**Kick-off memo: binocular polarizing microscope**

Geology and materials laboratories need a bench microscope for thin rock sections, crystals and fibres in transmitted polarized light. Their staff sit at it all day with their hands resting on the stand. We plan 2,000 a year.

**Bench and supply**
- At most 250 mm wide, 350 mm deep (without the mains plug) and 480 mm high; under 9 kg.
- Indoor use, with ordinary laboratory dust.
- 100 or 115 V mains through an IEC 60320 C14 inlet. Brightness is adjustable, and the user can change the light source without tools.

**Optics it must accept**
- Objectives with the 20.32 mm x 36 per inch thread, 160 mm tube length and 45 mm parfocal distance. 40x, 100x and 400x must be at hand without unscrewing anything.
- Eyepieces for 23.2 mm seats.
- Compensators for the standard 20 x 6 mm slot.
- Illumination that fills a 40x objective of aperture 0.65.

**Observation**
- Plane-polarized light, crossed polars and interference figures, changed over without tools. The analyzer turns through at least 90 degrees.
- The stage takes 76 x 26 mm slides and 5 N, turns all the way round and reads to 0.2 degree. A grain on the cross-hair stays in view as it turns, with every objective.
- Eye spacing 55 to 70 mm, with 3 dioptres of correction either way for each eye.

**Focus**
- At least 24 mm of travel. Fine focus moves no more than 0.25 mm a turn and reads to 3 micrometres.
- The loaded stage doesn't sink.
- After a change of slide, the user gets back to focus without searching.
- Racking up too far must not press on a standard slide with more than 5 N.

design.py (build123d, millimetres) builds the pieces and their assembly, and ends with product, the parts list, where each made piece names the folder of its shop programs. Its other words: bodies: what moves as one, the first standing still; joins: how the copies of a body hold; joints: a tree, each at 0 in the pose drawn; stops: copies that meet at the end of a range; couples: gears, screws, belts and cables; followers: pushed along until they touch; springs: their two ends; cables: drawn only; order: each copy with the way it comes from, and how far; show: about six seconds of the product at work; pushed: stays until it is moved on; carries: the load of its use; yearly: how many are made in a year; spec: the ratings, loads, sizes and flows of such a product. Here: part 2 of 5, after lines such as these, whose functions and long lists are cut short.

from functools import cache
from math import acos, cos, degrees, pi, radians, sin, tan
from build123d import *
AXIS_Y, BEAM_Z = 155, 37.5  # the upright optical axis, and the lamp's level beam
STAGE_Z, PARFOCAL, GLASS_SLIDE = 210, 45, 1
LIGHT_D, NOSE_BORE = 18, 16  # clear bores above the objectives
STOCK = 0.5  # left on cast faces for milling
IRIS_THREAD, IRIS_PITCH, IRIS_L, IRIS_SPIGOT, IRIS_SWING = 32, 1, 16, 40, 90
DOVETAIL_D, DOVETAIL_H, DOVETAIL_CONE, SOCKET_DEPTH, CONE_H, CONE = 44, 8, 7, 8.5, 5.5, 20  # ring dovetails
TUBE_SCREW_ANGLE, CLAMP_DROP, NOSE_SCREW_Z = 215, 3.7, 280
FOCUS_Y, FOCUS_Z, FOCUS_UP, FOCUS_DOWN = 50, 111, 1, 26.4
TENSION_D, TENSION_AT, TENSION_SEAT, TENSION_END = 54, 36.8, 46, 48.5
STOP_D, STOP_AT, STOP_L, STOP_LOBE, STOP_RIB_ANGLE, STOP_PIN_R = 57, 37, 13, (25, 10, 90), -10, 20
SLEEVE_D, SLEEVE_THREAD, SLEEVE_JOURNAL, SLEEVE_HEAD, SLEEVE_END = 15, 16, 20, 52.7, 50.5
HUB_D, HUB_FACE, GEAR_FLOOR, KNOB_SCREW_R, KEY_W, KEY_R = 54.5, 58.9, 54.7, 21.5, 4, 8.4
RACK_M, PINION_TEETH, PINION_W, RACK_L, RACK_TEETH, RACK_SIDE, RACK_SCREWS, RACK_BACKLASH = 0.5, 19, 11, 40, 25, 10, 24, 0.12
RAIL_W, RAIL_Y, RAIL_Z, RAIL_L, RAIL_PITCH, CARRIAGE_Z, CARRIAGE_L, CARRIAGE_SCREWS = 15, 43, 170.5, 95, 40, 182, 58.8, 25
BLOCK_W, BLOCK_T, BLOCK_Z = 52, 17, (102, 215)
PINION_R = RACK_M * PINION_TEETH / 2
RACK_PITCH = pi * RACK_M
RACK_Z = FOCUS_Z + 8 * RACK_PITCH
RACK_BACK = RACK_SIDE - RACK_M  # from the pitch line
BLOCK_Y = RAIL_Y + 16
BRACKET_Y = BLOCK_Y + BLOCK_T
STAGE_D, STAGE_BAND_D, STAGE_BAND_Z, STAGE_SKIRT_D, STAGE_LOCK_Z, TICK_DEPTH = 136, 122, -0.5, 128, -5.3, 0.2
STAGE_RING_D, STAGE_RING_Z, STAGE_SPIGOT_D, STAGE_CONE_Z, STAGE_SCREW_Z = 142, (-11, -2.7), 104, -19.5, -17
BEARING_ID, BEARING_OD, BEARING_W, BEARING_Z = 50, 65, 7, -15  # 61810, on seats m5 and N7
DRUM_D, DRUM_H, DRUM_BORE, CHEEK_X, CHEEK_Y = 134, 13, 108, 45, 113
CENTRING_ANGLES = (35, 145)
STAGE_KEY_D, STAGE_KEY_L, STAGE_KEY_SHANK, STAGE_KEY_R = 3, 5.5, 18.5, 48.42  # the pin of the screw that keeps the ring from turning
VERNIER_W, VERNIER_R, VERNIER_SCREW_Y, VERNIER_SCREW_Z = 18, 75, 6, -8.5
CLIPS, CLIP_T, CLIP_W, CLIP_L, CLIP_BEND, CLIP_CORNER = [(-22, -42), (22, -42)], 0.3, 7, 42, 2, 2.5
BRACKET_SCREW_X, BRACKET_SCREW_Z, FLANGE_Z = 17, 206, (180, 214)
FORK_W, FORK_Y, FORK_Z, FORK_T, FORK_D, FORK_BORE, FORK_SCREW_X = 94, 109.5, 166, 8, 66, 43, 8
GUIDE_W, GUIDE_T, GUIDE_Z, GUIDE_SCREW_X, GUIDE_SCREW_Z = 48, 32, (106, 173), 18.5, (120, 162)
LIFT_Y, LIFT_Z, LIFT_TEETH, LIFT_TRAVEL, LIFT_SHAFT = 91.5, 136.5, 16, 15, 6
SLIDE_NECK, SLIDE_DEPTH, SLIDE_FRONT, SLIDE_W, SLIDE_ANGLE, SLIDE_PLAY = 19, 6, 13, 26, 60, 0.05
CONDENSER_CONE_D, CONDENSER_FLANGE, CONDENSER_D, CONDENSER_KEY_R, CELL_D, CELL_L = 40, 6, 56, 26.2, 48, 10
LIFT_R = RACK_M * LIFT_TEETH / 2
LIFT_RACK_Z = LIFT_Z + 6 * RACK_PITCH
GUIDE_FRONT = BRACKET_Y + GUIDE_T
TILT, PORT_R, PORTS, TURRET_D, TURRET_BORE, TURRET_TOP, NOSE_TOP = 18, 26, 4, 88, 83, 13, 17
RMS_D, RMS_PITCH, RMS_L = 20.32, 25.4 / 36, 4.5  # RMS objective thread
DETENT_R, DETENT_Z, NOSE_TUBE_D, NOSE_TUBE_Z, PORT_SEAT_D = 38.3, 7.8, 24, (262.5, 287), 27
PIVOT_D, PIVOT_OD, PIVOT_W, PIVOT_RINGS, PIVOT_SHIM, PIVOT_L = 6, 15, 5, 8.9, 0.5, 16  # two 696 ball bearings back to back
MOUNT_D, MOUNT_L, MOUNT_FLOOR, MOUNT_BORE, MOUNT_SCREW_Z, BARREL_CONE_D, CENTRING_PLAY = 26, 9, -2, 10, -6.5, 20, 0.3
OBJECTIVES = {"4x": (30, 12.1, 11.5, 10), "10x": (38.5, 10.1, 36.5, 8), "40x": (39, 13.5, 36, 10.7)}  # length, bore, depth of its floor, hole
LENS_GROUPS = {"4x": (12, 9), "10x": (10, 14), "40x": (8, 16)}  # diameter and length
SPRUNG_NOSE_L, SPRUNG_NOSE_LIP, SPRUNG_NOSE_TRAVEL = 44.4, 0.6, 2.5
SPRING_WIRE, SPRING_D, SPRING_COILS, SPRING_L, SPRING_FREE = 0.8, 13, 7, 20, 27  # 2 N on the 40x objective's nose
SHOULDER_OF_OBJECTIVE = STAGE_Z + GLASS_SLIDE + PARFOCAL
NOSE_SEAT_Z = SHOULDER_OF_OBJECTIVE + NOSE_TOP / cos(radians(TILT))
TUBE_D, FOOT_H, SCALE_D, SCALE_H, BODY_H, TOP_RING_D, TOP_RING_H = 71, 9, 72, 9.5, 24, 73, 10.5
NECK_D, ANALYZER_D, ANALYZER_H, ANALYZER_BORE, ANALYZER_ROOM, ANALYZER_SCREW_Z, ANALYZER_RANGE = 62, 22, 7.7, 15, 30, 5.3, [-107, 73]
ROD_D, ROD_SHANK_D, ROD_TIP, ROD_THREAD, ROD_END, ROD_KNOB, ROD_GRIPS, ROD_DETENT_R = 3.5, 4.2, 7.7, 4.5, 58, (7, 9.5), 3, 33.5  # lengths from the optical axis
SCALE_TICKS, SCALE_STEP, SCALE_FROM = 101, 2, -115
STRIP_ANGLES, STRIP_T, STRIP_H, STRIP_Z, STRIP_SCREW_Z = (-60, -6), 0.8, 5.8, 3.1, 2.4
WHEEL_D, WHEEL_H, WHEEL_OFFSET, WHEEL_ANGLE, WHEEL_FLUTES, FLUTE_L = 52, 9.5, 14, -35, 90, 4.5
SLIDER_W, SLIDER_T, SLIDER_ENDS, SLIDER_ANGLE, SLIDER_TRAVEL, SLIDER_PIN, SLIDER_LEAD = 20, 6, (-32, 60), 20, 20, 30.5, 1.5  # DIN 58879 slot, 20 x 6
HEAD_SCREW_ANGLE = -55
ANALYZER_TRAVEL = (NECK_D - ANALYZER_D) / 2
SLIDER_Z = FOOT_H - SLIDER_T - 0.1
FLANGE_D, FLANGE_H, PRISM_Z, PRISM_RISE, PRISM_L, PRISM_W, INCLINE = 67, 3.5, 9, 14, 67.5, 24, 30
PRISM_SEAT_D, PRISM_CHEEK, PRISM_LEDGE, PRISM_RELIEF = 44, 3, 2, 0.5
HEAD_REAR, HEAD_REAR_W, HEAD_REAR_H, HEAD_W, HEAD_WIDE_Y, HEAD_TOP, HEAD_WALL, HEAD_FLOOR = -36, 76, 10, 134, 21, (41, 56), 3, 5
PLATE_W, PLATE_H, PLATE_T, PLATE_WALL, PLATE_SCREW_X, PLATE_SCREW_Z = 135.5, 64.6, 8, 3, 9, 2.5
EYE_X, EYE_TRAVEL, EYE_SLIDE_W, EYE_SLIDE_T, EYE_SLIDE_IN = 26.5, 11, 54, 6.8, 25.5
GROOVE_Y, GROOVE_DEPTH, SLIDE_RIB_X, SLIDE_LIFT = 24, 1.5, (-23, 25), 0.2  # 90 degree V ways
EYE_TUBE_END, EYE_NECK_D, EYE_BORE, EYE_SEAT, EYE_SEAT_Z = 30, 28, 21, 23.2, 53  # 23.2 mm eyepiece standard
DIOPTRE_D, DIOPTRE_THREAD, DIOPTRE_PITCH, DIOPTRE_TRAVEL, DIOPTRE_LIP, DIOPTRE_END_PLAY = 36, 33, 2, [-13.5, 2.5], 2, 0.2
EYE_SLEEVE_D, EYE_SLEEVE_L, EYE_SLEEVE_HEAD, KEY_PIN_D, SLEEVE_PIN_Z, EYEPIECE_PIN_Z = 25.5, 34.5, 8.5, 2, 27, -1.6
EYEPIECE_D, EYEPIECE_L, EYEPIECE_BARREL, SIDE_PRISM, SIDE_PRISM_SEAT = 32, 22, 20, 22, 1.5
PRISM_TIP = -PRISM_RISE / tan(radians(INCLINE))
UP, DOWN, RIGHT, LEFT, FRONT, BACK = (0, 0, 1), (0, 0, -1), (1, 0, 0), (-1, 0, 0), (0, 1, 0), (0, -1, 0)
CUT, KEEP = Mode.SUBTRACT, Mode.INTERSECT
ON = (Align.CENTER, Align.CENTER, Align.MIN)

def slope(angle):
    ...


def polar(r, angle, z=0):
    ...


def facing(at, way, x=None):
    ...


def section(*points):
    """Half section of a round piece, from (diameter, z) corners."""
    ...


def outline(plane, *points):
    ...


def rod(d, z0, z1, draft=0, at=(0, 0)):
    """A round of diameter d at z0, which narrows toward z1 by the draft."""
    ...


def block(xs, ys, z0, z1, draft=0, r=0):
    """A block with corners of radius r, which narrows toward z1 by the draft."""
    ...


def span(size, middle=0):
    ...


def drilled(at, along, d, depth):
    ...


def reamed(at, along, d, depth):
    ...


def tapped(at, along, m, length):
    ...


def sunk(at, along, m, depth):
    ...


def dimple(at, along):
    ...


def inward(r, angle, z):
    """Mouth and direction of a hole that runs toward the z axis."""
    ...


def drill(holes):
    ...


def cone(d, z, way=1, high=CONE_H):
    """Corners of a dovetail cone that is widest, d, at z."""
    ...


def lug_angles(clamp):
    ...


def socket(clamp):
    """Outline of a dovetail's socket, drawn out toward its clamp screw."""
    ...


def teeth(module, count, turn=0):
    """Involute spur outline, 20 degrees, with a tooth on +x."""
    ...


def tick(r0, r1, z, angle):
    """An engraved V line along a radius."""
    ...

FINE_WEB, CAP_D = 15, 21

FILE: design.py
def make_knob_cap():
    d = CAP_D - 0.2
    with BuildPart() as cap:
        with BuildSketch(Plane.XZ):
            with BuildLine():
                Polyline((0, 1.8), (0, 0), (d / 2 - 1.6, -0.8), (d / 2 - 1.5, -3), (d / 2, -3), (d / 2, 0), (d / 2 + 1, 0), (d / 2 + 1, 0.7))
                RadiusArc((0, 1.8), (d / 2 + 1, 0.7), 62)
            make_face()
        revolve()
    return cap.part


TENSION_HOLES = [drilled(*inward(TENSION_D / 2, 75 + 90 * k, 6.7), 4, 3.5) for k in range(4)]

def make_tension_ring():
    seat, end = TENSION_SEAT - TENSION_AT, TENSION_END - TENSION_AT
    with BuildPart() as ring:
        revolve(section((SLEEVE_THREAD, 0), (30, 0), (30, 2.7), (TENSION_D - 1, 2.7), (TENSION_D, 3.2), (TENSION_D, end - 0.5), (TENSION_D - 1, end),
                        (45, end), (45, seat), (21, seat), (21, seat - 2), (SLEEVE_THREAD, seat - 2)))
        drill(TENSION_HOLES)
    return ring.part


def make_friction_washer():
    # Its tab keeps it from turning on the sleeve
    with BuildPart() as washer:
        with BuildSketch():
            Circle(22)
            Circle(SLEEVE_JOURNAL / 2 + 0.15, mode=CUT)
            with Locations((KEY_R + 2, 0)):
                Rectangle(4, KEY_W - 0.2)
        extrude(amount=2)
    return washer.part


STOP_RING_HOLES = [reamed((0, 0, 0), UP, SLEEVE_D + 0.03, STOP_L + 2), tapped(*inward(STOP_D / 2, STOP_RIB_ANGLE, STOP_L / 2), 4, 23)]


def stop_ring_casting():
    reach, r, angle = STOP_LOBE
    with BuildPart() as ring:
        with BuildSketch(Plane.XY.offset(STOP_L)) as rim:
            flank = degrees(acos((STOP_D / 2 - r) / reach))
            Circle(STOP_D / 2)
            Polygon((0, 0), polar(STOP_D / 2, angle - flank), polar(STOP_D / 2 / cos(radians(flank)), angle), polar(STOP_D / 2, angle + flank), align=None)
            fillet(vertices().sort_by_distance((0, 0))[-1], r)
        extrude(amount=-STOP_L, taper=1.5)
        extrude(Pos(Z=STOP_L) * offset(rim.sketch_local, -3, mode=Mode.PRIVATE), 3 - STOP_L, taper=3, mode=CUT)
        add(rod(SLEEVE_D + 8, 3, STOP_L, 3))
        add(Rot(Z=STOP_RIB_ANGLE) * block((9, STOP_D / 2 - 1.2), span(7.4), 3, STOP_L, 2))
        add(rod(SLEEVE_D - 0.6, STOP_L, -1, 1.5), mode=CUT)
    return ring.part


def make_stop_ring():
    """Pre-focus stop: clamped to the sleeve, its rib meets the pin in the coarse hub."""
    with BuildPart() as ring:
        add(stop_ring_casting())
        drill(STOP_RING_HOLES)
    return ring.part


RACK_HOLES = [tapped((0, RACK_BACK, z), BACK, 3, 6) for z in span(RACK_SCREWS)]


def make_rack():
    # The pitch line lies on z, the teeth point to -y
    half = lambda y: RACK_PITCH / 4 + RACK_BACKLASH / 2 - y * slope(20)
    gap = [(s * half(y), y) for s, y in ((-1, -1), (1, -1), (1, 1.25 * RACK_M), (-1, 1.25 * RACK_M))]
    with BuildPart() as rack:
        add(block(span(RACK_SIDE), (-RACK_M, RACK_BACK), *span(RACK_L)))
        with BuildSketch(Plane.YZ):
            with GridLocations(0, RACK_PITCH, 1, RACK_TEETH):
                Polygon(*[(y, z) for z, y in gap[::-1]], align=None)
        extrude(amount=RACK_SIDE, both=True, mode=CUT)
        drill(RACK_HOLES)
    return rack.part


BLOCK_GROOVE = FOCUS_Y + PINION_R + RACK_BACK - BLOCK_Y
CARRIAGE_HOLES = [sunk((x, BLOCK_T, z), BACK, 3, 18) for x in span(CARRIAGE_SCREWS) for z in span(CARRIAGE_SCREWS, CARRIAGE_Z)]
BLOCK_RACK_HOLES = [sunk((0, BLOCK_T, z), BACK, 3, 13) for z in span(RACK_SCREWS, RACK_Z)]
BLOCK_HOLES = [*CARRIAGE_HOLES, *BLOCK_RACK_HOLES,
               *[tapped((x, BLOCK_T, BRACKET_SCREW_Z), BACK, 5, 12) for x in span(2 * BRACKET_SCREW_X)],
               *[tapped((x, BLOCK_T, z), BACK, 4, 10) for x in span(2 * GUIDE_SCREW_X) for z in GUIDE_SCREW_Z]]


def make_focus_block():
    with BuildPart() as bar:
        add(block(span(BLOCK_W), (0, BLOCK_T), *BLOCK_Z))
        add(block(span(RACK_SIDE + 0.2), (0, BLOCK_GROOVE), *BLOCK_Z), mode=CUT)
        drill(BLOCK_HOLES)
    return bar.part


# ---------------------------------------------------------------- stage and condenser

REAR = BRACKET_Y - AXIS_Y
FLANGE_T = 6
FLANGE_HOLES = [sunk((x, REAR + FLANGE_T - 0.1, BRACKET_SCREW_Z - STAGE_Z), BACK, 5, 7) for x in span(2 * BRACKET_SCREW_X)]
BRACKET_HOLES = [*FLANGE_HOLES, *[tapped(*inward(DRUM_D / 2, a, STAGE_SCREW_Z), 4, 15) for a in (0, *CENTRING_ANGLES)],
                 tapped((0, REAR, STAGE_SCREW_Z), FRONT, 5, 27)]


def stage_bracket_casting():
    top = STAGE_RING_Z[0]
    cheek, toe = Vector(CHEEK_X - 1.5, CHEEK_Y - AXIS_Y), Vector(BLOCK_W / 2 - 2, REAR + 2.5)
    with BuildPart() as bracket:
        add(rod(DRUM_D, top, top - DRUM_H, 1.5))
        extrude(outline(Plane.XY.offset(top), (toe.X, toe.Y), (cheek.X, cheek.Y), (-cheek.X, cheek.Y), (-toe.X, toe.Y)), 3.5, dir=DOWN)
        add(rod(DRUM_D - 8, top - DRUM_H, top - 3.5, 3), mode=CUT)
        add([Rot(Z=a) * block((DRUM_BORE / 2 - 2, DRUM_D / 2 - 1.5), span(8), top, top - 11, 2) for a in (0, *CENTRING_ANGLES)])
        add(block(span(8.4), (REAR + 2, 2 - DRUM_BORE / 2), top, top - 10.5, 2))
        for s in (-1, 1):
            a, b = Vector(s * toe.X, toe.Y), Vector(s * cheek.X, cheek.Y)
            add(facing(a, UP, b - a) * block((0, (b - a).length), span(4.6), top, FORK_Z + FORK_T - STAGE_Z, 1.5, 1.5))
            add(rod(5, top, top - DRUM_H, 1.5, (s * 29.6, -61.2)))
        add([block(span(BLOCK_W + 2), (REAR - 0.8, REAR + FLANGE_T), top, z - STAGE_Z, 1, 1.5) for z in FLANGE_Z])
        add(rod(DRUM_D - 2, top, top + STOCK, 3))
        add([rod(DRUM_BORE, top, z, -2) for z in (top - 30, top + STOCK)], mode=CUT)
    return bracket.part


def make_stage_bracket():
    with BuildPart() as bracket:
        add(stage_bracket_casting())
        add([block(span(DRUM_D), (REAR - 2, REAR), -50, 10), rod(DRUM_D, STAGE_RING_Z[0], 0)], mode=CUT)
        drill(BRACKET_HOLES)
    return bracket.part


STAGE_RING_HOLES = [tapped(*inward(STAGE_RING_D / 2, 0, STAGE_LOCK_Z), 3, 7.5),
                    *[tapped((STAGE_RING_D / 2, y, VERNIER_SCREW_Z), LEFT, 2, 4.5) for y in span(2 * VERNIER_SCREW_Y)]]


STAGE_KEY_SLOT, STAGE_KEY_ROOF = ((-STAGE_SPIGOT_D / 2, 0), (1 - STAGE_KEY_R, 0), STAGE_KEY_D), STAGE_SCREW_Z + 2


def make_stage_ring():
    (under, top), floor, bore = STAGE_RING_Z, BEARING_Z + BEARING_W - 0.2, STAGE_SKIRT_D + 0.4
    neck = cone(STAGE_SPIGOT_D, STAGE_CONE_Z)
    with BuildPart() as ring:
        revolve(section((92, STAGE_CONE_Z - 1), (STAGE_SPIGOT_D, STAGE_CONE_Z - 1), *neck, (neck[1][0], under), (STAGE_RING_D - 3, under), (STAGE_RING_D, under + 1.5),
                        (STAGE_RING_D, top - 0.8), (STAGE_RING_D - 4, top), (bore, top), (bore, floor), (BEARING_OD - 0.02, floor), (BEARING_OD - 0.02, BEARING_Z),
                        (BEARING_OD - 4, BEARING_Z), (BEARING_OD - 4, BEARING_Z - 2), (92, BEARING_Z - 2)))
        with BuildSketch(Plane.XY.offset(STAGE_KEY_ROOF)):  # slot for the stage screw's pin
            SlotCenterPoint(*STAGE_KEY_SLOT)
        extrude(amount=-10, mode=CUT)
        drill(STAGE_RING_HOLES)
    return ring.part


STAGE_HOLES = [tapped((x, y, 0), DOWN, 3, 9) for x, y in CLIPS]
STAGE_TICKS = (2.5, 3.5, 4.5)  # lengths at each degree, fifth and tenth


def make_stage():
    seat, r = BEARING_Z + BEARING_W, STAGE_D / 2
    with BuildPart() as stage:
        revolve(section((26, 0), (STAGE_BAND_D, 0), (STAGE_BAND_D, STAGE_BAND_Z), (STAGE_D, STAGE_BAND_Z), (STAGE_D, -2.5), (STAGE_SKIRT_D, -2.5),
                        (STAGE_SKIRT_D, seat + 0.5), (BEARING_ID + 4, seat + 0.5), (BEARING_ID + 4, seat), (BEARING_ID + 0.02, seat), (BEARING_ID + 0.02, BEARING_Z + 0.5),
                        (BEARING_ID - 1, BEARING_Z), (42, BEARING_Z), (42, -6), (26, -1.5)))
        add([tick(r - STAGE_TICKS[(a % 5 == 0) + (a % 10 == 0)], r + 0.5, STAGE_BAND_Z, a) for a in range(360)], mode=CUT)
        drill(STAGE_HOLES)
    return stage.part


VERNIER_SCREW_HOLES = [drilled((VERNIER_R, y, VERNIER_SCREW_Z), LEFT, 2.2, 6) for y in span(2 * VERNIER_SCREW_Y)]
VERNIER_HOLES = [*VERNIER_SCREW_HOLES, drilled((VERNIER_R, 0, STAGE_LOCK_Z), LEFT, 3.2, 6)]
VERNIER_LIP, VERNIER_ANGLES = STAGE_D / 2 + 0.2, [0.9 * k for k in range(-5, 6)]


def make_stage_vernier():
    with BuildPart() as vernier:
        add(block((60, VERNIER_R), span(VERNIER_W), STAGE_RING_Z[0], STAGE_BAND_Z))
        add([rod(2 * VERNIER_LIP, -20, 0), rod(STAGE_RING_D, -20, STAGE_RING_Z[1] + 0.1)], mode=CUT)
        add([tick(VERNIER_LIP - 0.5, VERNIER_LIP + 3, STAGE_BAND_Z, a) for a in VERNIER_ANGLES], mode=CUT)
        drill(VERNIER_HOLES)
    return vernier.part


def make_stage_clip():
    # An arched leaf, screwed down at one end
    with BuildPart() as clip:
        with BuildSketch(Plane.YZ):
            with BuildLine():
                FilletPolyline(*clip_line(), radius=CLIP_BEND + CLIP_T / 2)
            trace(line_width=CLIP_T)
        extrude(amount=CLIP_W / 2, both=True)
        add(block(span(CLIP_W), (clip_line()[0][0], CLIP_L + 0.1), -1, 5, r=CLIP_CORNER), mode=KEEP)
        Hole(1.6)
    return clip.part


def clip_line():
    z = CLIP_T / 2
    return [(-4, z), (5, z), (12, z + 2.5), (CLIP_L - 4, z - 0.03), (CLIP_L, z + 1.5)]


GUIDE_SCREW_HOLES = [sunk((x, GUIDE_T, z), BACK, 4, GUIDE_T + 1) for x in span(2 * GUIDE_SCREW_X) for z in GUIDE_SCREW_Z]
LIFT_STOP = reamed((GUIDE_SCREW_X, GUIDE_T, FORK_Z - LIFT_TRAVEL - 1.5), BACK, 2.97, 8.5)

GUIDE_HOLES = [*GUIDE_SCREW_HOLES, LIFT_STOP, drilled((-GUIDE_W / 2, LIFT_Y - BRACKET_Y, LIFT_Z), RIGHT, 9.5, 20),
               reamed((GUIDE_W / 2, LIFT_Y - BRACKET_Y, LIFT_Z), LEFT, LIFT_SHAFT, 20)]
CHANNEL, CHANNEL_FLOOR = RACK_SIDE + 2, 6


def flank_x(y):
    """Half the width of the slide's dovetail, y in front of the guide's face."""
    return SLIDE_NECK / 2 - y / slope(SLIDE_ANGLE)


def make_condenser_guide():
    root, neck, floor = flank_x(-SLIDE_DEPTH) + SLIDE_PLAY, flank_x(0) + SLIDE_PLAY, GUIDE_T - SLIDE_DEPTH
    half = [(GUIDE_W / 2, 0), (GUIDE_W / 2, GUIDE_T), (neck, GUIDE_T), (root, floor), (CHANNEL / 2, floor), (CHANNEL / 2, CHANNEL_FLOOR)]
    with BuildPart() as guide:
        extrude(outline(Plane.XY.offset(GUIDE_Z[0]), *half, *[(-x, y) for x, y in half[::-1]]), GUIDE_Z[1] - GUIDE_Z[0], dir=UP)
        drill(GUIDE_HOLES)
    return guide.part


FORK_SCREWS = [(x, GUIDE_FRONT + 7 - AXIS_Y) for x in span(2 * FORK_SCREW_X)]
SLIDE_L, SLIDE_BACK, SLIDE_GROOVE = RACK_L + 2, SLIDE_PLAY - SLIDE_DEPTH, LIFT_Y + LIFT_R + RACK_BACK - GUIDE_FRONT
SLIDE_RACK_HOLES = [sunk((0, SLIDE_FRONT, z - FORK_Z), BACK, 3, 18) for z in span(RACK_SCREWS, LIFT_RACK_Z)]
SLIDE_HOLES = [*SLIDE_RACK_HOLES, *[tapped((x, y + AXIS_Y - GUIDE_FRONT, 0), DOWN, 3, 9) for x, y in FORK_SCREWS]]


def make_condenser_slide():
    back = SLIDE_BACK
    half = [(RACK_SIDE / 2 + 0.1, SLIDE_GROOVE), (RACK_SIDE / 2 + 0.1, back), (flank_x(back + 0.5), back), (flank_x(back + 0.5), back + 0.5), (flank_x(1), 1),
            (SLIDE_W / 2, 1), (SLIDE_W / 2, SLIDE_FRONT)]
    with BuildPart() as slide:
        extrude(outline(Plane.XY, *half, *[(-x, y) for x, y in half[::-1]]), SLIDE_L, dir=DOWN)
        drill(SLIDE_HOLES)
    return slide.part


FORK_CENTRING = (45, 135)
FORK_HOLES = [*[tapped(*inward(FORK_D / 2, a, FORK_T / 2), 4, 13) for a in FORK_CENTRING], tapped((0, FORK_Y - AXIS_Y, FORK_T / 2), FRONT, 5, 26),
              *[drilled((x, y, FORK_T), DOWN, 3.4, FORK_T + 1) for x, y in FORK_SCREWS], reamed((0, CONDENSER_KEY_R, 0), UP, 1.98, FORK_T + 1.5)]


def fork_outline():
    with BuildSketch() as fork:
        Circle(FORK_D / 2)
        with Locations((0, FORK_Y - AXIS_Y)):
            Rectangle(FORK_W, 10, align=(Align.CENTER, Align.MIN))
            Rectangle(36, 30, align=(Align.CENTER, Align.MIN))
        fillet(vertices().filter_by(lambda v: v.Y < -10), 2)
        Circle(FORK_BORE / 2, mode=CUT)
    return fork.sketch


def make_condenser_fork():
    # Its cross bar meets the bracket's cheeks at the top of the travel
    with BuildPart() as fork:
        extrude(fork_outline(), FORK_T)
        drill(FORK_HOLES)
    return fork.part


LIFT_KNOB_AT, LIFT_KNOB_D, LIFT_KNOB_L = GUIDE_W / 2 + 0.3, 24, 11
LIFT_KNOB_SCREW = tapped(*inward(LIFT_KNOB_D / 2, 0, LIFT_KNOB_L / 2), 3, 10)


def make_condenser_pinion():
    end, middle = LIFT_KNOB_AT + LIFT_KNOB_L - 1, LIFT_KNOB_AT + LIFT_KNOB_L / 2
    with BuildPart() as pinion:
        extrude(Pos(Z=CHANNEL / 2) * teeth(RACK_M, LIFT_TEETH), CHANNEL - 1, dir=DOWN)
        revolve(section((0, CHANNEL / 2), (LIFT_SHAFT - 0.04, CHANNEL / 2), (LIFT_SHAFT - 0.04, end), (2, end), (0, end - 1.73)))
        add(block((2.5, 4), span(8), *span(5, middle)), mode=CUT)
    return pinion.part


def make_condenser_knob():
    with BuildPart() as knob:
        add(rod(LIFT_KNOB_D, 0, LIFT_KNOB_L))
        chamfer(knob.edges().filter_by(GeomType.CIRCLE), 0.8)
        Hole(LIFT_SHAFT / 2)
        add(rod(14.3, 0, 0.3), mode=CUT)
        drill([LIFT_KNOB_SCREW])
    return knob.part


CONDENSER_TOP, CONDENSER_LAND, CONDENSER_LENS, LENS_STAND = 23.5, (9.25, 19.25), (30, 1.8, 5.48), 2.6
CONDENSER_KEY_SLOT = ((0, CONDENSER_KEY_R + 1), (0, CONDENSER_KEY_R - 2), KEY_PIN_D + 0.03)


def make_condenser():
    # Two lenses of f 45, crown to crown, have their front focal plane at the iris leaves; they light a field of 7 at an aperture of 0.5
    # There is no swing-out top lens for higher apertures
    top, flange, neck, (low, high), seat = CONDENSER_TOP, -CONDENSER_FLANGE, cone(CONDENSER_CONE_D, 6.5, -1)[::-1], CONDENSER_LAND, CONDENSER_LENS[0] + 0.1
    with BuildPart() as body:
        revolve(section((IRIS_THREAD, flange), (CONDENSER_D - 1, flange), (CONDENSER_D, flange + 0.5), (CONDENSER_D, 0), (neck[0][0], 0), *neck, (CONDENSER_CONE_D, FORK_T),
                        (34, FORK_T), (34, top - 0.5), (33, top), (seat, top), (seat, high), (28, high), (28, low), (seat, low),
                        (seat, flange + 6.5), (IRIS_THREAD - IRIS_PITCH, flange + 6.5), (IRIS_THREAD - IRIS_PITCH, flange + 5), (IRIS_THREAD, flange + 5)))
        with BuildSketch():  # a pin in the fork keeps the polarizer's direction
            SlotCenterPoint(*CONDENSER_KEY_SLOT)
        extrude(amount=flange, mode=CUT)
    return body.part


def make_thumbscrew(m, thread, knob_d, knob_l, shank_d=0, shank_l=0):
    """The tip lies at the origin; the knob is knurled."""
    z = thread + shank_l
    shank = [(shank_d, thread), (shank_d, z)] if shank_l else []
    with BuildPart() as screw:
        revolve(section((0, 0), (2, 0), (m, m / 2 - 1), (m, thread), *shank, (knob_d - 1, z), (knob_d, z + 0.5), (knob_d, z + knob_l - 0.5), (knob_d - 1, z + knob_l), (0, z + knob_l)))
    return screw.part


THUMBSCREWS = {"Tube screw": (4, 24.5, 10, 15, 6.5, 17), "Clamp screw": (4, 27.5, 8, 10), "Stop screw": (4, 27, 12, 10), "Centring screw": (4, 17, 9, 13, 5, 13),
               "Stage lock screw": (3, 16, 5.5, 10)}
STAGE_SCREW_COLLAR, STAGE_SCREW_KNOB = (5.5, 2.5), (8, 13)


def make_stage_screw():
    """Tightened on the bracket; its pin stands in the ring's slot, and leaves the ring free to be centred. The knob is knurled."""
    pin, seat, (collar, long), (d, high) = STAGE_KEY_D - 0.03, STAGE_KEY_SHANK, STAGE_SCREW_COLLAR, STAGE_SCREW_KNOB
    z = seat + long
    with BuildPart() as screw:
        revolve(section((0, 0), (pin - 0.8, 0), (pin, 0.4), (pin, STAGE_KEY_L), (4, STAGE_KEY_L + 0.5), (4, seat - 1.3), (3, seat - 1.3), (3, seat), (collar, seat), (collar, z),
                        (d - 1, z), (d, z + 0.5), (d, z + high - 0.5), (d - 1, z + high), (0, z + high)))
    return screw.part


# ---------------------------------------------------------------- nosepiece and objectives

NOSEPIECE = Pos(0, AXIS_Y, SHOULDER_OF_OBJECTIVE) * Rot(X=TILT) * Pos(0, PORT_R)
PORT = Pos(0, -PORT_R) * Rot(X=-TILT)
PORT_PLACES = [Rot(Z=360 * k / PORTS) * PORT for k in range(PORTS)]
TURRET_HUB, PIVOT_TOP, PIVOT_LIP = -0.7, -1.7, 12.5
PIVOT_LOW = PIVOT_TOP - 2 * PIVOT_W - PIVOT_SHIM
DIMPLES = [dimple(polar(DETENT_R, 360 * k / PORTS, DETENT_Z), DOWN) for k in range(PORTS)]


def make_turret():
    # It hangs on its ball bearings alone, and its knurled rim runs clear of the plate
    under = lambda d: (d, (d / 2 - PORT_R) * slope(TILT) - 1)
    top, seat = TURRET_TOP - 0.3, PIVOT_OD - 0.01
    with BuildPart() as turret:
        revolve(section((seat, PIVOT_LOW), (20, PIVOT_LOW), under(20), under(TURRET_D), (TURRET_D, top - 0.5), (TURRET_D - 1, top), (TURRET_BORE, top),
                        (TURRET_BORE, DETENT_Z), (72, DETENT_Z), (20, TURRET_HUB), (PIVOT_LIP, TURRET_HUB), (PIVOT_LIP, PIVOT_TOP), (seat, PIVOT_TOP)))
        add([place * shape for place in PORT_PLACES for shape in (rod(RMS_D, -1, 7), rod(PORT_SEAT_D, -3, 0))], mode=CUT)
        drill(DIMPLES)
    return turret.part


NOSE_TUBE_AT = NOSEPIECE.inverse() * Pos(0, AXIS_Y, NOSE_SEAT_Z)
NOSE_TUBE_SEAT, NOSE_FLANGE_D, NOSE_FLANGE_Z = NOSE_TUBE_D - 0.06, 26.5, NOSE_TUBE_Z[0] + 2
PIVOT_HEAD = PIVOT_LOW - 2.1  # under the disc spring and its washer
PIVOT_Z, PIVOT_THREAD = PIVOT_HEAD + PIVOT_L, 11
NOSE_PLATE_HOLES = [tapped((0, DETENT_R, NOSE_TOP), DOWN, 4, 10.5)]


def make_nose_plate():
    # The pivot screw's shoulder stands in a bore
    under, spigot, boss = DETENT_Z + 0.6, TURRET_BORE - 0.5, PIVOT_RINGS - 0.5
    with BuildPart() as plate:
        revolve(section((0, PIVOT_Z), (PIVOT_D, PIVOT_Z), (PIVOT_D, PIVOT_TOP), (boss, PIVOT_TOP), (boss, 0), (12, 0), (12, under), (spigot, under), (spigot, TURRET_TOP),
                        (TURRET_D - 2, TURRET_TOP), (TURRET_D - 2, NOSE_TOP - 1), (TURRET_D - 4, NOSE_TOP), (0, NOSE_TOP)))
        add([NOSE_TUBE_AT * rod(NOSE_TUBE_SEAT, -16, 6), NOSE_TUBE_AT * rod(NOSE_FLANGE_D + 0.2, -16, NOSE_FLANGE_Z - NOSE_SEAT_Z)], mode=CUT)
        drill([*NOSE_PLATE_HOLES, tapped((0, 0, PIVOT_Z), UP, 5, PIVOT_THREAD)])
    return plate.part


NOSE_CONE_D, NOSE_CONE_Z, NOSE_LENS_Z = NOSE_TUBE_D - 0.2, NOSE_SCREW_Z + 3.3, NOSE_SCREW_Z


def make_nose_tube():
    # The clamp screw bears under its cone and draws the plate against the arm; a fixed keeper opposite holds it when that is eased
    z0, z1, flange, seat = (z - NOSE_CONE_Z for z in (*NOSE_TUBE_Z, NOSE_FLANGE_Z, NOSE_LENS_Z))
    with BuildPart() as tube:
        revolve(section((NOSE_BORE, z0), (NOSE_FLANGE_D, z0), (NOSE_FLANGE_D, flange), (NOSE_TUBE_D, flange), (NOSE_TUBE_D, -CONE_H - 1), (NOSE_CONE_D, -CONE_H),
                        *cone(NOSE_CONE_D, 0, -1)[::-1], (NOSE_CONE_D, z1 - 0.5), (NOSE_CONE_D - 1, z1), (18.1, z1), (18.1, seat), (NOSE_BORE, seat)))
    return tube.part


MOUNT_SCREW_ANGLES, BARREL_CONE_Z = (30, 150, 270), CONE_H - MOUNT_L
MOUNT_HOLES = [tapped(*inward(MOUNT_D / 2, a, MOUNT_SCREW_Z), 2.5, 4) for a in MOUNT_SCREW_ANGLES]


def make_objective_mount():
    # The shoulder lies at the origin. Three set screws centre the barrel on the stage's axis, and draw it onto the mount's face
    room = BARREL_CONE_D + 2 * CENTRING_PLAY
    with BuildPart() as mount:
        revolve(section((MOUNT_BORE, RMS_L), (RMS_D - 1, RMS_L), (RMS_D, RMS_L - 0.5), (RMS_D, 1.3), (19.2, 1.3), (19.2, 0), (MOUNT_D - 1, 0), (MOUNT_D, -0.5), (MOUNT_D, 0.3 - MOUNT_L),
                        (MOUNT_D - 0.6, -MOUNT_L), (room, -MOUNT_L), (room, MOUNT_FLOOR), (MOUNT_BORE, MOUNT_FLOOR)))
        drill(MOUNT_HOLES)
    return mount.part


def make_objective(power):
    length, bore, floor, hole = OBJECTIVES[power]
    with BuildPart() as barrel:
        revolve(section((bore, MOUNT_FLOOR - 0.5), (BARREL_CONE_D, MOUNT_FLOOR - 0.5), *cone(BARREL_CONE_D, BARREL_CONE_Z, -1), (24, -MOUNT_L), (24, -17), (26, -19), (26, -25),
                        (22, -25), (22, max(3 - length, -34)), (hole + 3, -length), (hole, -length), (hole, -floor), (bore, -floor)))
    return barrel.part


SPRING_SEAT, SPRUNG_NOSE_TOP, SPRUNG_NOSE_BORE = MOUNT_FLOOR - SPRING_L, MOUNT_FLOOR - SPRUNG_NOSE_TRAVEL, LENS_GROUPS["40x"][0] + 0.1


def make_objective_nose():
    # Carries the 40x lenses, and gives way when the slide meets it
    (_, bore, floor, hole), tip, neck = OBJECTIVES["40x"], -SPRUNG_NOSE_L, SPRING_D - 2 * SPRING_WIRE - 0.4
    with BuildPart() as nose:
        revolve(section((SPRUNG_NOSE_BORE, SPRUNG_NOSE_TOP), (neck, SPRUNG_NOSE_TOP), (neck, SPRING_SEAT), (bore - 0.04, SPRING_SEAT), (bore - 0.04, -floor), (hole - 0.2, -floor),
                        (hole - 0.2, tip + 1), (9, tip), (5, tip), (5, tip + SPRUNG_NOSE_LIP), (SPRUNG_NOSE_BORE, tip + SPRUNG_NOSE_LIP)))
    return nose.part


def make_nose_spring():
    with BuildPart() as spring:
        Cylinder(SPRING_D / 2, SPRING_L, align=ON)
        Hole(SPRING_D / 2 - SPRING_WIRE)
    return spring.part


# ---------------------------------------------------------------- intermediate tube

def dovetail(bore=LIGHT_D):
    return [(bore, -DOVETAIL_H), (DOVETAIL_D, -DOVETAIL_H), *cone(DOVETAIL_D, -DOVETAIL_CONE, high=DOVETAIL_CONE)]


FOOT_SCREWS = [polar(26.5, a)[:2] for a in (58, 268, 330)]
TOP_SCREWS = [polar(29, a)[:2] for a in (50, 145, 240)]
STRIP_SCREW_ANGLES = (STRIP_ANGLES[0] + 6, STRIP_ANGLES[1] - 6)
FOOT_SCREW_HOLES = [sunk((x, y, 0), UP, 3, FOOT_H + 1) for x, y in FOOT_SCREWS]
DETENT_ANGLE, DETENT_HEIGHT = SLIDER_ANGLE + 90, SLIDER_Z + SLIDER_T / 2
FOOT_HOLES = [*FOOT_SCREW_HOLES, *[tapped(*inward(TUBE_D / 2, a, STRIP_Z + STRIP_SCREW_Z), 2, 4.5) for a in STRIP_SCREW_ANGLES],
              drilled(*inward(TUBE_D / 2, DETENT_ANGLE, DETENT_HEIGHT), 4.2, 14.5), tapped(*inward(21, DETENT_ANGLE, DETENT_HEIGHT), 4, 12.5)]
PIN_GROOVE = ((TUBE_D / 2, 0), (SLIDER_PIN, 0), KEY_PIN_D + 0.1)


def make_tube_foot():
    with BuildPart() as foot:
        revolve(section(*dovetail(), (TUBE_D - 5, 0), (TUBE_D, 2.5), (TUBE_D, FOOT_H), (LIGHT_D, FOOT_H)))
        add(Rot(Z=SLIDER_ANGLE) * block(span(2 * TUBE_D), span(SLIDER_W + 0.1), SLIDER_Z, FOOT_H), mode=CUT)
        with BuildSketch(Plane.XY.offset(SLIDER_Z).rotated((0, 0, SLIDER_ANGLE))):  # open groove for the slider's stop pin
            SlotCenterPoint(*PIN_GROOVE)
        extrude(amount=-1.3, mode=CUT)
        drill(FOOT_HOLES)
    return foot.part


WHEEL_AT, WHEEL_Z = polar(WHEEL_OFFSET, WHEEL_ANGLE)[:2], BODY_H - WHEEL_H - 0.5
BODY_HOLES = [*[tapped((x, y, 0), UP, 3, 8) for x, y in FOOT_SCREWS], *[tapped((x, y, BODY_H), DOWN, 3, 7) for x, y in TOP_SCREWS],
              reamed((*WHEEL_AT, WHEEL_Z), DOWN, 3.97, 7.5)]
SLOT_WALL, SLOT_ANGLE = -ROD_D / 2, 180 + sum(ANALYZER_RANGE) / 2  # the half of the neck that the analyzer swings and slides out in


def make_tube_body():
    with BuildPart() as body:
        revolve(section((ANALYZER_ROOM, 0), (NECK_D - 0.06, 0), (NECK_D - 0.06, SCALE_H), (TUBE_D, SCALE_H), (TUBE_D, BODY_H), (LIGHT_D, BODY_H),
                        (LIGHT_D, ANALYZER_H), (ANALYZER_ROOM, ANALYZER_H)))
        add(rod(WHEEL_D + 0.6, WHEEL_Z, BODY_H, at=WHEEL_AT), mode=CUT)
        add(Rot(Z=SLOT_ANGLE) * block((SLOT_WALL, TUBE_D), span(TUBE_D), 0, ANALYZER_H), mode=CUT)
        drill(BODY_HOLES)
    return body.part


ROD_DETENT_Y, ROD_DETENT_SEAT = 6.5, ((-SCALE_D / 2, ANALYZER_SCREW_Z), (-ROD_DETENT_R, ANALYZER_SCREW_Z), 4.2)
SCALE_HOLES = [reamed(*inward(SCALE_D / 2, 180, ANALYZER_SCREW_Z), ROD_D, 7), tapped((-ROD_DETENT_R, ROD_DETENT_Y, ANALYZER_SCREW_Z), BACK, 3, 6)]
SCALE_SPRING_Z = SCALE_H - 0.7
SCALE_CUTTER_R, SCALE_TICK_L = SCALE_D / 2 + 0.38, (2, 3.2)  # round-bottomed ticks, from the flank of a 1 mm end mill


def make_scale_ring():
    top = SCALE_H - 0.05
    with BuildPart() as ring:
        revolve(section((NECK_D, 0), (SCALE_D, 0), (SCALE_D, top - 2.2), (SCALE_D + 1, top - 2.2), (SCALE_D + 1, top - 0.3), (SCALE_D + 0.4, top),
                        (70.4, top), (70.4, SCALE_SPRING_Z), (NECK_D, SCALE_SPRING_Z)))  # seat for a wave washer
        add([rod(1, -1, SCALE_TICK_L[k % 5 == 0], at=polar(SCALE_CUTTER_R, SCALE_FROM + SCALE_STEP * k)[:2]) for k in range(SCALE_TICKS)], mode=CUT)
        with BuildSketch(Plane.XZ.offset(-ROD_DETENT_Y)):  # spot face for the ball plunger of the analyzer's rod
            SlotCenterPoint(*ROD_DETENT_SEAT)
        extrude(amount=-SCALE_D / 2, mode=CUT)
        drill(SCALE_HOLES)
    return ring.part


ANALYZER_HOLE = tapped(*inward(ANALYZER_D / 2, 180, ANALYZER_SCREW_Z), 3, 5)


def make_analyzer_cell():
    d, top = ANALYZER_D, ANALYZER_H - 0.1
    with BuildPart() as cell:
        revolve(section((18.1, 0), (d - 0.6, 0), (d, 0.3), (d, top - 0.3), (d - 0.6, top), (ANALYZER_BORE, top), (ANALYZER_BORE, 2.5), (18.1, 2.5)))
        drill([ANALYZER_HOLE])
    return cell.part


ROD_SHOULDER, ROD_L, ROD_GROOVE = SCALE_D / 2 - ROD_TIP, ROD_END - ROD_TIP, (1.1, 0.3)


def make_analyzer_screw():
    """The rod that turns the analyzer and pulls it out of the beam."""
    (d, long), (wide, deep), stem = ROD_KNOB, ROD_GROOVE, ROD_D - 0.04
    groove = lambda d, z: [(d, z - wide / 2), (d - 2 * deep, z - wide / 2), (d - 2 * deep, z + wide / 2), (d, z + wide / 2)]
    clicks = [p for out in (ANALYZER_TRAVEL, 0) for p in groove(stem, ROD_DETENT_R - ROD_TIP - out)]
    grips = [p for k in range(1, ROD_GRIPS + 1) for p in groove(d, ROD_L + long * k / (ROD_GRIPS + 1))]
    with BuildPart() as screw:
        revolve(section((0, 0), (2, 0), (3, 0.5), (3, ROD_THREAD), (stem, ROD_THREAD), *clicks, (stem, ROD_SHOULDER), (ROD_SHANK_D, ROD_SHOULDER), (ROD_SHANK_D, ROD_L),
                        (d - 1, ROD_L), (d, ROD_L + 0.5), *grips, (d, ROD_L + long - 0.5), (d - 1, ROD_L + long), (0, ROD_L + long)))
    return screw.part


STRIP_TICKS, STRIP_TICK_L = [-42 + 0.9 * SCALE_STEP * k for k in range(11)], 2.2

def make_vernier_strip():
    r = TUBE_D / 2
    with BuildPart() as strip:
        revolve(Rot(Z=STRIP_ANGLES[0]) * section((2 * r, 0), (2 * (r + STRIP_T), 0), (2 * (r + STRIP_T), STRIP_H), (2 * r, STRIP_H)), Axis.Z, STRIP_ANGLES[1] - STRIP_ANGLES[0])
        drill([drilled(*inward(r + STRIP_T, a, STRIP_SCREW_Z), 2.2, 2) for a in STRIP_SCREW_ANGLES])
        add([Rot(Z=a) * block((r + STRIP_T - 0.3, r + 2), span(0.15), STRIP_H - STRIP_TICK_L, STRIP_H) for a in STRIP_TICKS], mode=CUT)
    return strip.part


WHEEL_DIMPLES = [dimple((0, y, WHEEL_H), DOWN) for y in (22, -22)]
WHEEL_DETENT_AT = (Pos(*WHEEL_AT) * Rot(Z=WHEEL_ANGLE) * Pos(WHEEL_DIMPLES[0]["at"][:2])).position


def make_bertrand_wheel():
    # The open hole lies at -x, the lens at +x
    with BuildPart() as wheel:
        revolve(section((4.03, 0), (WHEEL_D - 0.6, 0), (WHEEL_D, 0.3), (WHEEL_D, 1.2), (WHEEL_D - 1.4, 1.2), (WHEEL_D - 1.4, WHEEL_H - FLUTE_L), (WHEEL_D, WHEEL_H - FLUTE_L),
                        (WHEEL_D, WHEEL_H), (4.03, WHEEL_H)))
        add([rod(1, WHEEL_H - FLUTE_L, WHEEL_H, at=polar(WHEEL_D / 2 + 0.1, 360 * k / WHEEL_FLUTES)[:2]) for k in range(WHEEL_FLUTES)], mode=CUT)
        with Locations((-WHEEL_OFFSET, 0, WHEEL_H)):
            Hole(LIGHT_D / 2)
        with Locations((WHEEL_OFFSET, 0, WHEEL_H)):
            CounterBoreHole(5, 6.05, 5)
        drill(WHEEL_DIMPLES)
    return wheel.part


TOP_SCREW_HOLES = [sunk((x, y, TOP_RING_H), DOWN, 3, TOP_RING_H + 1) for x, y in TOP_SCREWS]
TOP_RING_HOLES = [*TOP_SCREW_HOLES, *[tapped(*inward(TOP_RING_D / 2, a, TOP_RING_H - CLAMP_DROP), 3, 16) for a in (HEAD_SCREW_ANGLE, *lug_angles(HEAD_SCREW_ANGLE))],
                  tapped(tuple(WHEEL_DETENT_AT), UP, 4, TOP_RING_H + 1.5)]


def make_top_ring():
    floor = TOP_RING_H - SOCKET_DEPTH
    with BuildPart() as ring:
        revolve(section((LIGHT_D, 0), (TOP_RING_D - 0.6, 0), (TOP_RING_D, 0.3), (TOP_RING_D, TOP_RING_H - 0.5), (TOP_RING_D - 1, TOP_RING_H),
                        (DOVETAIL_D + 0.1, TOP_RING_H), (DOVETAIL_D + 0.1, floor), (LIGHT_D, floor)))
        extrude(Pos(Z=floor) * socket(HEAD_SCREW_ANGLE), SOCKET_DEPTH, dir=UP, mode=CUT)
        drill(TOP_RING_HOLES)
    return ring.part


SLIDER_HOLES = [drilled((-SLIDER_TRAVEL, 0, SLIDER_T), DOWN, 14, 7), reamed((SLIDER_PIN, 0, 0), UP, 1.98, 7.5),
                *[dimple((x, SLIDER_W / 2, SLIDER_T / 2), BACK) for x in (0, -SLIDER_TRAVEL)]]


def slider_outline():
    with BuildSketch() as plan:
        with Locations((sum(SLIDER_ENDS) / 2, 0)):
            Rectangle(SLIDER_ENDS[1] - SLIDER_ENDS[0], SLIDER_W)
        chamfer(vertices().group_by(Axis.X)[0], SLIDER_LEAD)
    return plan.sketch


def make_compensator_slider():
    # Pushed home, its wave plate is in the beam; at the second click the open hole is; then it pulls right out for other plates
    with BuildPart() as slider:
        extrude(slider_outline(), SLIDER_T)
        with Locations((0, 0, SLIDER_T)):  # seat for the wave plate
            CounterBoreHole(6.5, 7.55, 3)
        drill(SLIDER_HOLES)
    return slider.part


# ---------------------------------------------------------------- head

HEAD_SCREWS = [polar(27, 45 + 90 * k)[:2] for k in range(4)]
HEAD_FLANGE_HOLES = [sunk((x, y, 0), UP, 3, FLANGE_H + 1) for x, y in HEAD_SCREWS]
EYE_WAY = Vector(0, cos(radians(INCLINE)), sin(radians(INCLINE)))
BEAM_OUT = Vector(0, -PRISM_TIP, PRISM_Z)
FACE_AT = (Vector(0, *HEAD_TOP) - BEAM_OUT).dot(EYE_WAY)
FACE = facing(BEAM_OUT + EYE_WAY * FACE_AT, EYE_WAY, LEFT)  # the shell's open front, on the eyepieces' middle line
PLATE_SCREWS = [(x, y) for x in span(2 * PLATE_SCREW_X) for y in span(PLATE_H)]
PLATE_HOLES = [sunk((x, y * (1 - 0.002), PLATE_SCREW_Z), (0, -y, 0), 2, 4) for x, y in PLATE_SCREWS]
TONGUE_Y = PLATE_H / 2 - PLATE_WALL - 0.3
SHELL_HOLES = [*[tapped((x, y, 0), UP, 3, 6) for x, y in HEAD_SCREWS],
               *[tapped(tuple((FACE * Pos(x, TONGUE_Y * y / abs(y), PLATE_SCREW_Z)).position), tuple(Plane(FACE).y_dir * -y), 2, 4) for x, y in PLATE_SCREWS]]


def make_head_flange():
    # The prism lies on two ledges between cheeks, with air under its reflecting face
    seat = FLANGE_H + PRISM_Z
    top = seat + PRISM_CHEEK
    with BuildPart() as flange:
        revolve(section(*dovetail(20.1), (FLANGE_D - 3, 0), (FLANGE_D, 1), (FLANGE_D, FLANGE_H), (PRISM_SEAT_D, FLANGE_H), (PRISM_SEAT_D, top), (18.5, top), (18.5, 0), (20.1, 0)))
        add([block(span(wide), span(FLANGE_D), z, top) for wide, z in ((PRISM_W + 0.1, seat), (PRISM_W - 2 * PRISM_LEDGE, seat - PRISM_RELIEF))], mode=CUT)
        drill(HEAD_FLANGE_HOLES)
    return flange.part


def head_form(wall, floor, past):
    (top_y, top_z), rear = HEAD_TOP, HEAD_REAR + wall
    rise = (top_z - HEAD_REAR_H) / (top_y - HEAD_REAR)
    roof = lambda y: HEAD_REAR_H + rise * (y - HEAD_REAR) - 1.15 * wall
    half = [(HEAD_REAR_W / 2 - wall * 0.6, rear), (HEAD_W / 2 - wall, HEAD_WIDE_Y + wall * 0.2), (HEAD_W / 2 - wall + 2, 100)]
    with BuildPart() as form:
        extrude(outline(Plane.YZ, (rear, floor), (100, floor), (100, roof(100)), (rear, roof(rear))), HEAD_W, both=True)
        extrude(outline(Plane.XY, *half, *[(-x, y) for x, y in half[::-1]]), 100, dir=UP, mode=KEEP)
        split(bisect_by=Plane(FACE).offset(past), keep=Keep.BOTTOM)
        front = form.faces().sort_by(Axis((0, 0, 0), EYE_WAY))[-1].edges()
        fillet([e for e in form.edges() if e not in front and (wall or e.center().Z > 0.1)], 1 if wall else 1.5)
    return form.part


def head_shell_casting():
    with BuildPart() as shell:
        add(head_form(0, 0, 0))
        ribs = [FACE * block(span(6, x), span(5, y / abs(y) * (TONGUE_Y - 1)), 0, -100, -0.6) for x, y in PLATE_SCREWS]
        add(head_form(HEAD_WALL, HEAD_FLOOR, 1) - ribs, mode=CUT)
        for x, y in PLATE_SCREWS:  # tongues for the front plate
            add(FACE * block(span(6, x), span(3.5, y / abs(y) * (TONGUE_Y - 1.75)), 0, PLATE_T - PLATE_WALL - 0.2, 1))
    return shell.part


def make_head_shell():
    with BuildPart() as shell:
        add(head_shell_casting())
        add(rod(PRISM_SEAT_D + 0.1, 0, HEAD_FLOOR), mode=CUT)
        drill(SHELL_HOLES)
    return shell.part


def front_plate_casting():
    with BuildPart() as plate:
        add(block(span(PLATE_W), span(PLATE_H), 0, PLATE_T, 1.5, 2.5))
        add(block(span(PLATE_W - 2 * PLATE_WALL), span(PLATE_H - 2 * PLATE_WALL), 0, PLATE_T - PLATE_WALL, 2, 1.5), mode=CUT)
    return plate.part


EYE_SLOT = (EYE_TRAVEL + EYE_NECK_D + 0.06, EYE_NECK_D + 0.3)


def make_front_plate():
    apex, deep = PLATE_T - GROOVE_DEPTH, GROOVE_DEPTH
    with BuildPart() as plate:
        add(front_plate_casting())
        with BuildSketch(Plane.XY.offset(PLATE_T)):  # slots for the eyepiece tubes
            with Locations(*[(x, 0) for x in span(2 * EYE_X + EYE_TRAVEL)]):
                SlotOverall(*EYE_SLOT)
        extrude(amount=-PLATE_T, mode=CUT)
        for y in span(2 * GROOVE_Y):  # V ways that guide the slides
            extrude(outline(Plane.YZ, (y, apex), (y + deep, PLATE_T), (y - deep, PLATE_T)), PLATE_W, both=True, mode=CUT)
        drill(PLATE_HOLES)
    return plate.part


def make_eye_slide():
    """The eyepiece's axis is z; +x points outward. A spring washer holds its two V ribs in the plate's ways, without play."""
    xs, t, rib = (-EYE_SLIDE_IN, EYE_SLIDE_W - EYE_SLIDE_IN), EYE_SLIDE_T, 2 * (GROOVE_DEPTH + SLIDE_LIFT)
    with BuildPart() as slide:
        add(block(xs, span(PLATE_H - 0.5), 0, t, 1.5, 3))
        add([block(span(1.2, 10 + 2 * k), span(2.4, y), 0, t - 0.5, 1.5) for k in range(9) for y in span(PLATE_H - 1.3)])
        add(block((xs[0] + 2, xs[1] - 2), span(PLATE_H - 4.5), 0, t - 2, 1, 1.5), mode=CUT)
        add(rod(EYE_NECK_D + 5, t - 1, 0, 1))
        add([block((xs[0] + 1, xs[1] - 1), span(rib, y), 0, t - 1, -1) for y in span(2 * GROOVE_Y)])
        add([block(SLIDE_RIB_X, span(rib, y), 0, -1.2, 45) for y in span(2 * GROOVE_Y)])
        add(rod(EYE_NECK_D + 0.25, 0, t, 0.75), mode=CUT)
    return slide.part


SPLITTER_Z = (PRISM_L + 2 * PRISM_TIP) * cos(radians(INCLINE)) - FACE_AT
SIDE_PRISM_Z, SHIM_Z, EYE_SHOULDER = SPLITTER_Z + SIDE_PRISM, PLATE_T - PLATE_WALL - 0.5, PLATE_T + SLIDE_LIFT + EYE_SLIDE_T
CIRCLIP_Z, CIRCLIP_GROOVE, CIRCLIP_T = SHIM_Z - 2.7, 26.6, 1.5  # DIN 471, 28 x 1.5
EYE_TUBE_REAR, EYE_COLLAR_Z, DIOPTRE_CORE = SIDE_PRISM_Z - SIDE_PRISM_SEAT, EYE_SHOULDER + DIOPTRE_LIP + DIOPTRE_END_PLAY, DIOPTRE_THREAD - DIOPTRE_PITCH
SLEEVE_PIN_HOLE = reamed(*inward(DIOPTRE_CORE / 2, 0, SLEEVE_PIN_Z), KEY_PIN_D - 0.02, 4)


def make_eyepiece_tube():
    # The side prism lies in the slot across its rear end; the tube is turned in its slide until the images agree, then cemented
    neck, groove, collar, bore, z = EYE_NECK_D, CIRCLIP_GROOVE, DIOPTRE_CORE - 0.06, EYE_SLEEVE_D + 0.07, CIRCLIP_Z + CIRCLIP_T + 0.1
    with BuildPart() as tube:
        revolve(section((EYE_BORE, EYE_TUBE_REAR), (neck, EYE_TUBE_REAR), (neck, CIRCLIP_Z), (groove, CIRCLIP_Z), (groove, z), (neck, z), (neck, EYE_SHOULDER),
                        (neck + 1, EYE_SHOULDER), (neck + 1, EYE_COLLAR_Z), (collar, EYE_COLLAR_Z), (collar, EYE_TUBE_END), (bore, EYE_TUBE_END), (bore, 4), (EYE_BORE, 4)))
        add(block(span(neck), span(SIDE_PRISM + 0.1), EYE_TUBE_REAR, SIDE_PRISM_Z), mode=CUT)
        drill([SLEEVE_PIN_HOLE])
    return tube.part


SLEEVE_SLOT_Z = [SLEEVE_PIN_Z - moved for moved in DIOPTRE_TRAVEL]
SLEEVE_NOTCH, SLEEVE_NOTCH_DEPTH = ((EYE_SEAT / 2, 0), (13.3, 0), KEY_PIN_D + 0.03), 3


def make_eyepiece_sleeve():
    # Slides without turning: the tube's pin runs in its slot and ends its travel, and the eyepiece's pin stands in its notch
    top, low, neck, m = EYE_SEAT_Z, EYE_SEAT_Z - EYE_SLEEVE_L, EYE_SEAT_Z - EYE_SLEEVE_HEAD, DIOPTRE_THREAD
    with BuildPart() as sleeve:
        revolve(section((EYE_SEAT, low), (EYE_SLEEVE_D - 0.6, low), (EYE_SLEEVE_D, low + 0.3), (EYE_SLEEVE_D, neck), (m - 1.6, neck), (m, neck + 0.8), (m, top - 0.8),
                        (m - 1.6, top), (EYE_SEAT, top)))
        with BuildSketch(Plane.YZ):
            SlotCenterPoint((0, sum(SLEEVE_SLOT_Z) / 2), (0, SLEEVE_SLOT_Z[0]), KEY_PIN_D + 0.03)
        extrude(amount=m, mode=CUT)
        with BuildSketch(Plane.XY.offset(top)):
            SlotCenterPoint(*SLEEVE_NOTCH)
        extrude(amount=-SLEEVE_NOTCH_DEPTH, mode=CUT)
    return sleeve.part


DIOPTRE_Z, DIOPTRE_THREAD_END = (EYE_SHOULDER, EYE_SEAT_Z + 1), EYE_TUBE_END + 0.5


def make_dioptre_ring():
    # Turns between slide and collar, and screws the sleeve in and out: for the eye, and for the change of path with the eye spacing
    (low, top), m, lip = DIOPTRE_Z, DIOPTRE_THREAD, EYE_NECK_D + 1.2
    with BuildPart() as ring:
        revolve(section((lip, low), (DIOPTRE_D - 0.6, low), (DIOPTRE_D, low + 0.3), (DIOPTRE_D, top - 0.5), (DIOPTRE_D - 1, top), (m, top), (m, DIOPTRE_THREAD_END),
                        (DIOPTRE_CORE, DIOPTRE_THREAD_END), (DIOPTRE_CORE, low + DIOPTRE_LIP), (lip, low + DIOPTRE_LIP)))
    return ring.part


EYE_LENS_Z, RETICLE_Z, RETICLE_D = (11, 15), -14.6, 21  # the land between the two lenses, and the field stop in their focal plane
EYEPIECE_PIN_HOLE = reamed(*inward(EYE_SEAT / 2, 0, EYEPIECE_PIN_Z), KEY_PIN_D - 0.02, 3)


def make_eyepiece():
    (low, high), end, seat = EYE_LENS_Z, -EYEPIECE_BARREL, RETICLE_D + 0.1
    with BuildPart() as barrel:
        revolve(section((seat, end), (EYE_SEAT - 0.6, end), (EYE_SEAT - 0.05, end + 0.3), (EYE_SEAT - 0.05, 0), (EYEPIECE_D - 4, 0),
                        (EYEPIECE_D - 2, 8), (EYEPIECE_D - 2, EYEPIECE_L - 4), (EYEPIECE_D, EYEPIECE_L - 4), (EYEPIECE_D, EYEPIECE_L - 1), (EYEPIECE_D - 2, EYEPIECE_L),
                        (26, EYEPIECE_L), (20.1, EYEPIECE_L - 2), (20.1, high), (18.5, high), (18.5, low), (20.1, low), (20.1, RETICLE_Z), (seat, RETICLE_Z)))
        drill([EYEPIECE_PIN_HOLE])
    return barrel.part
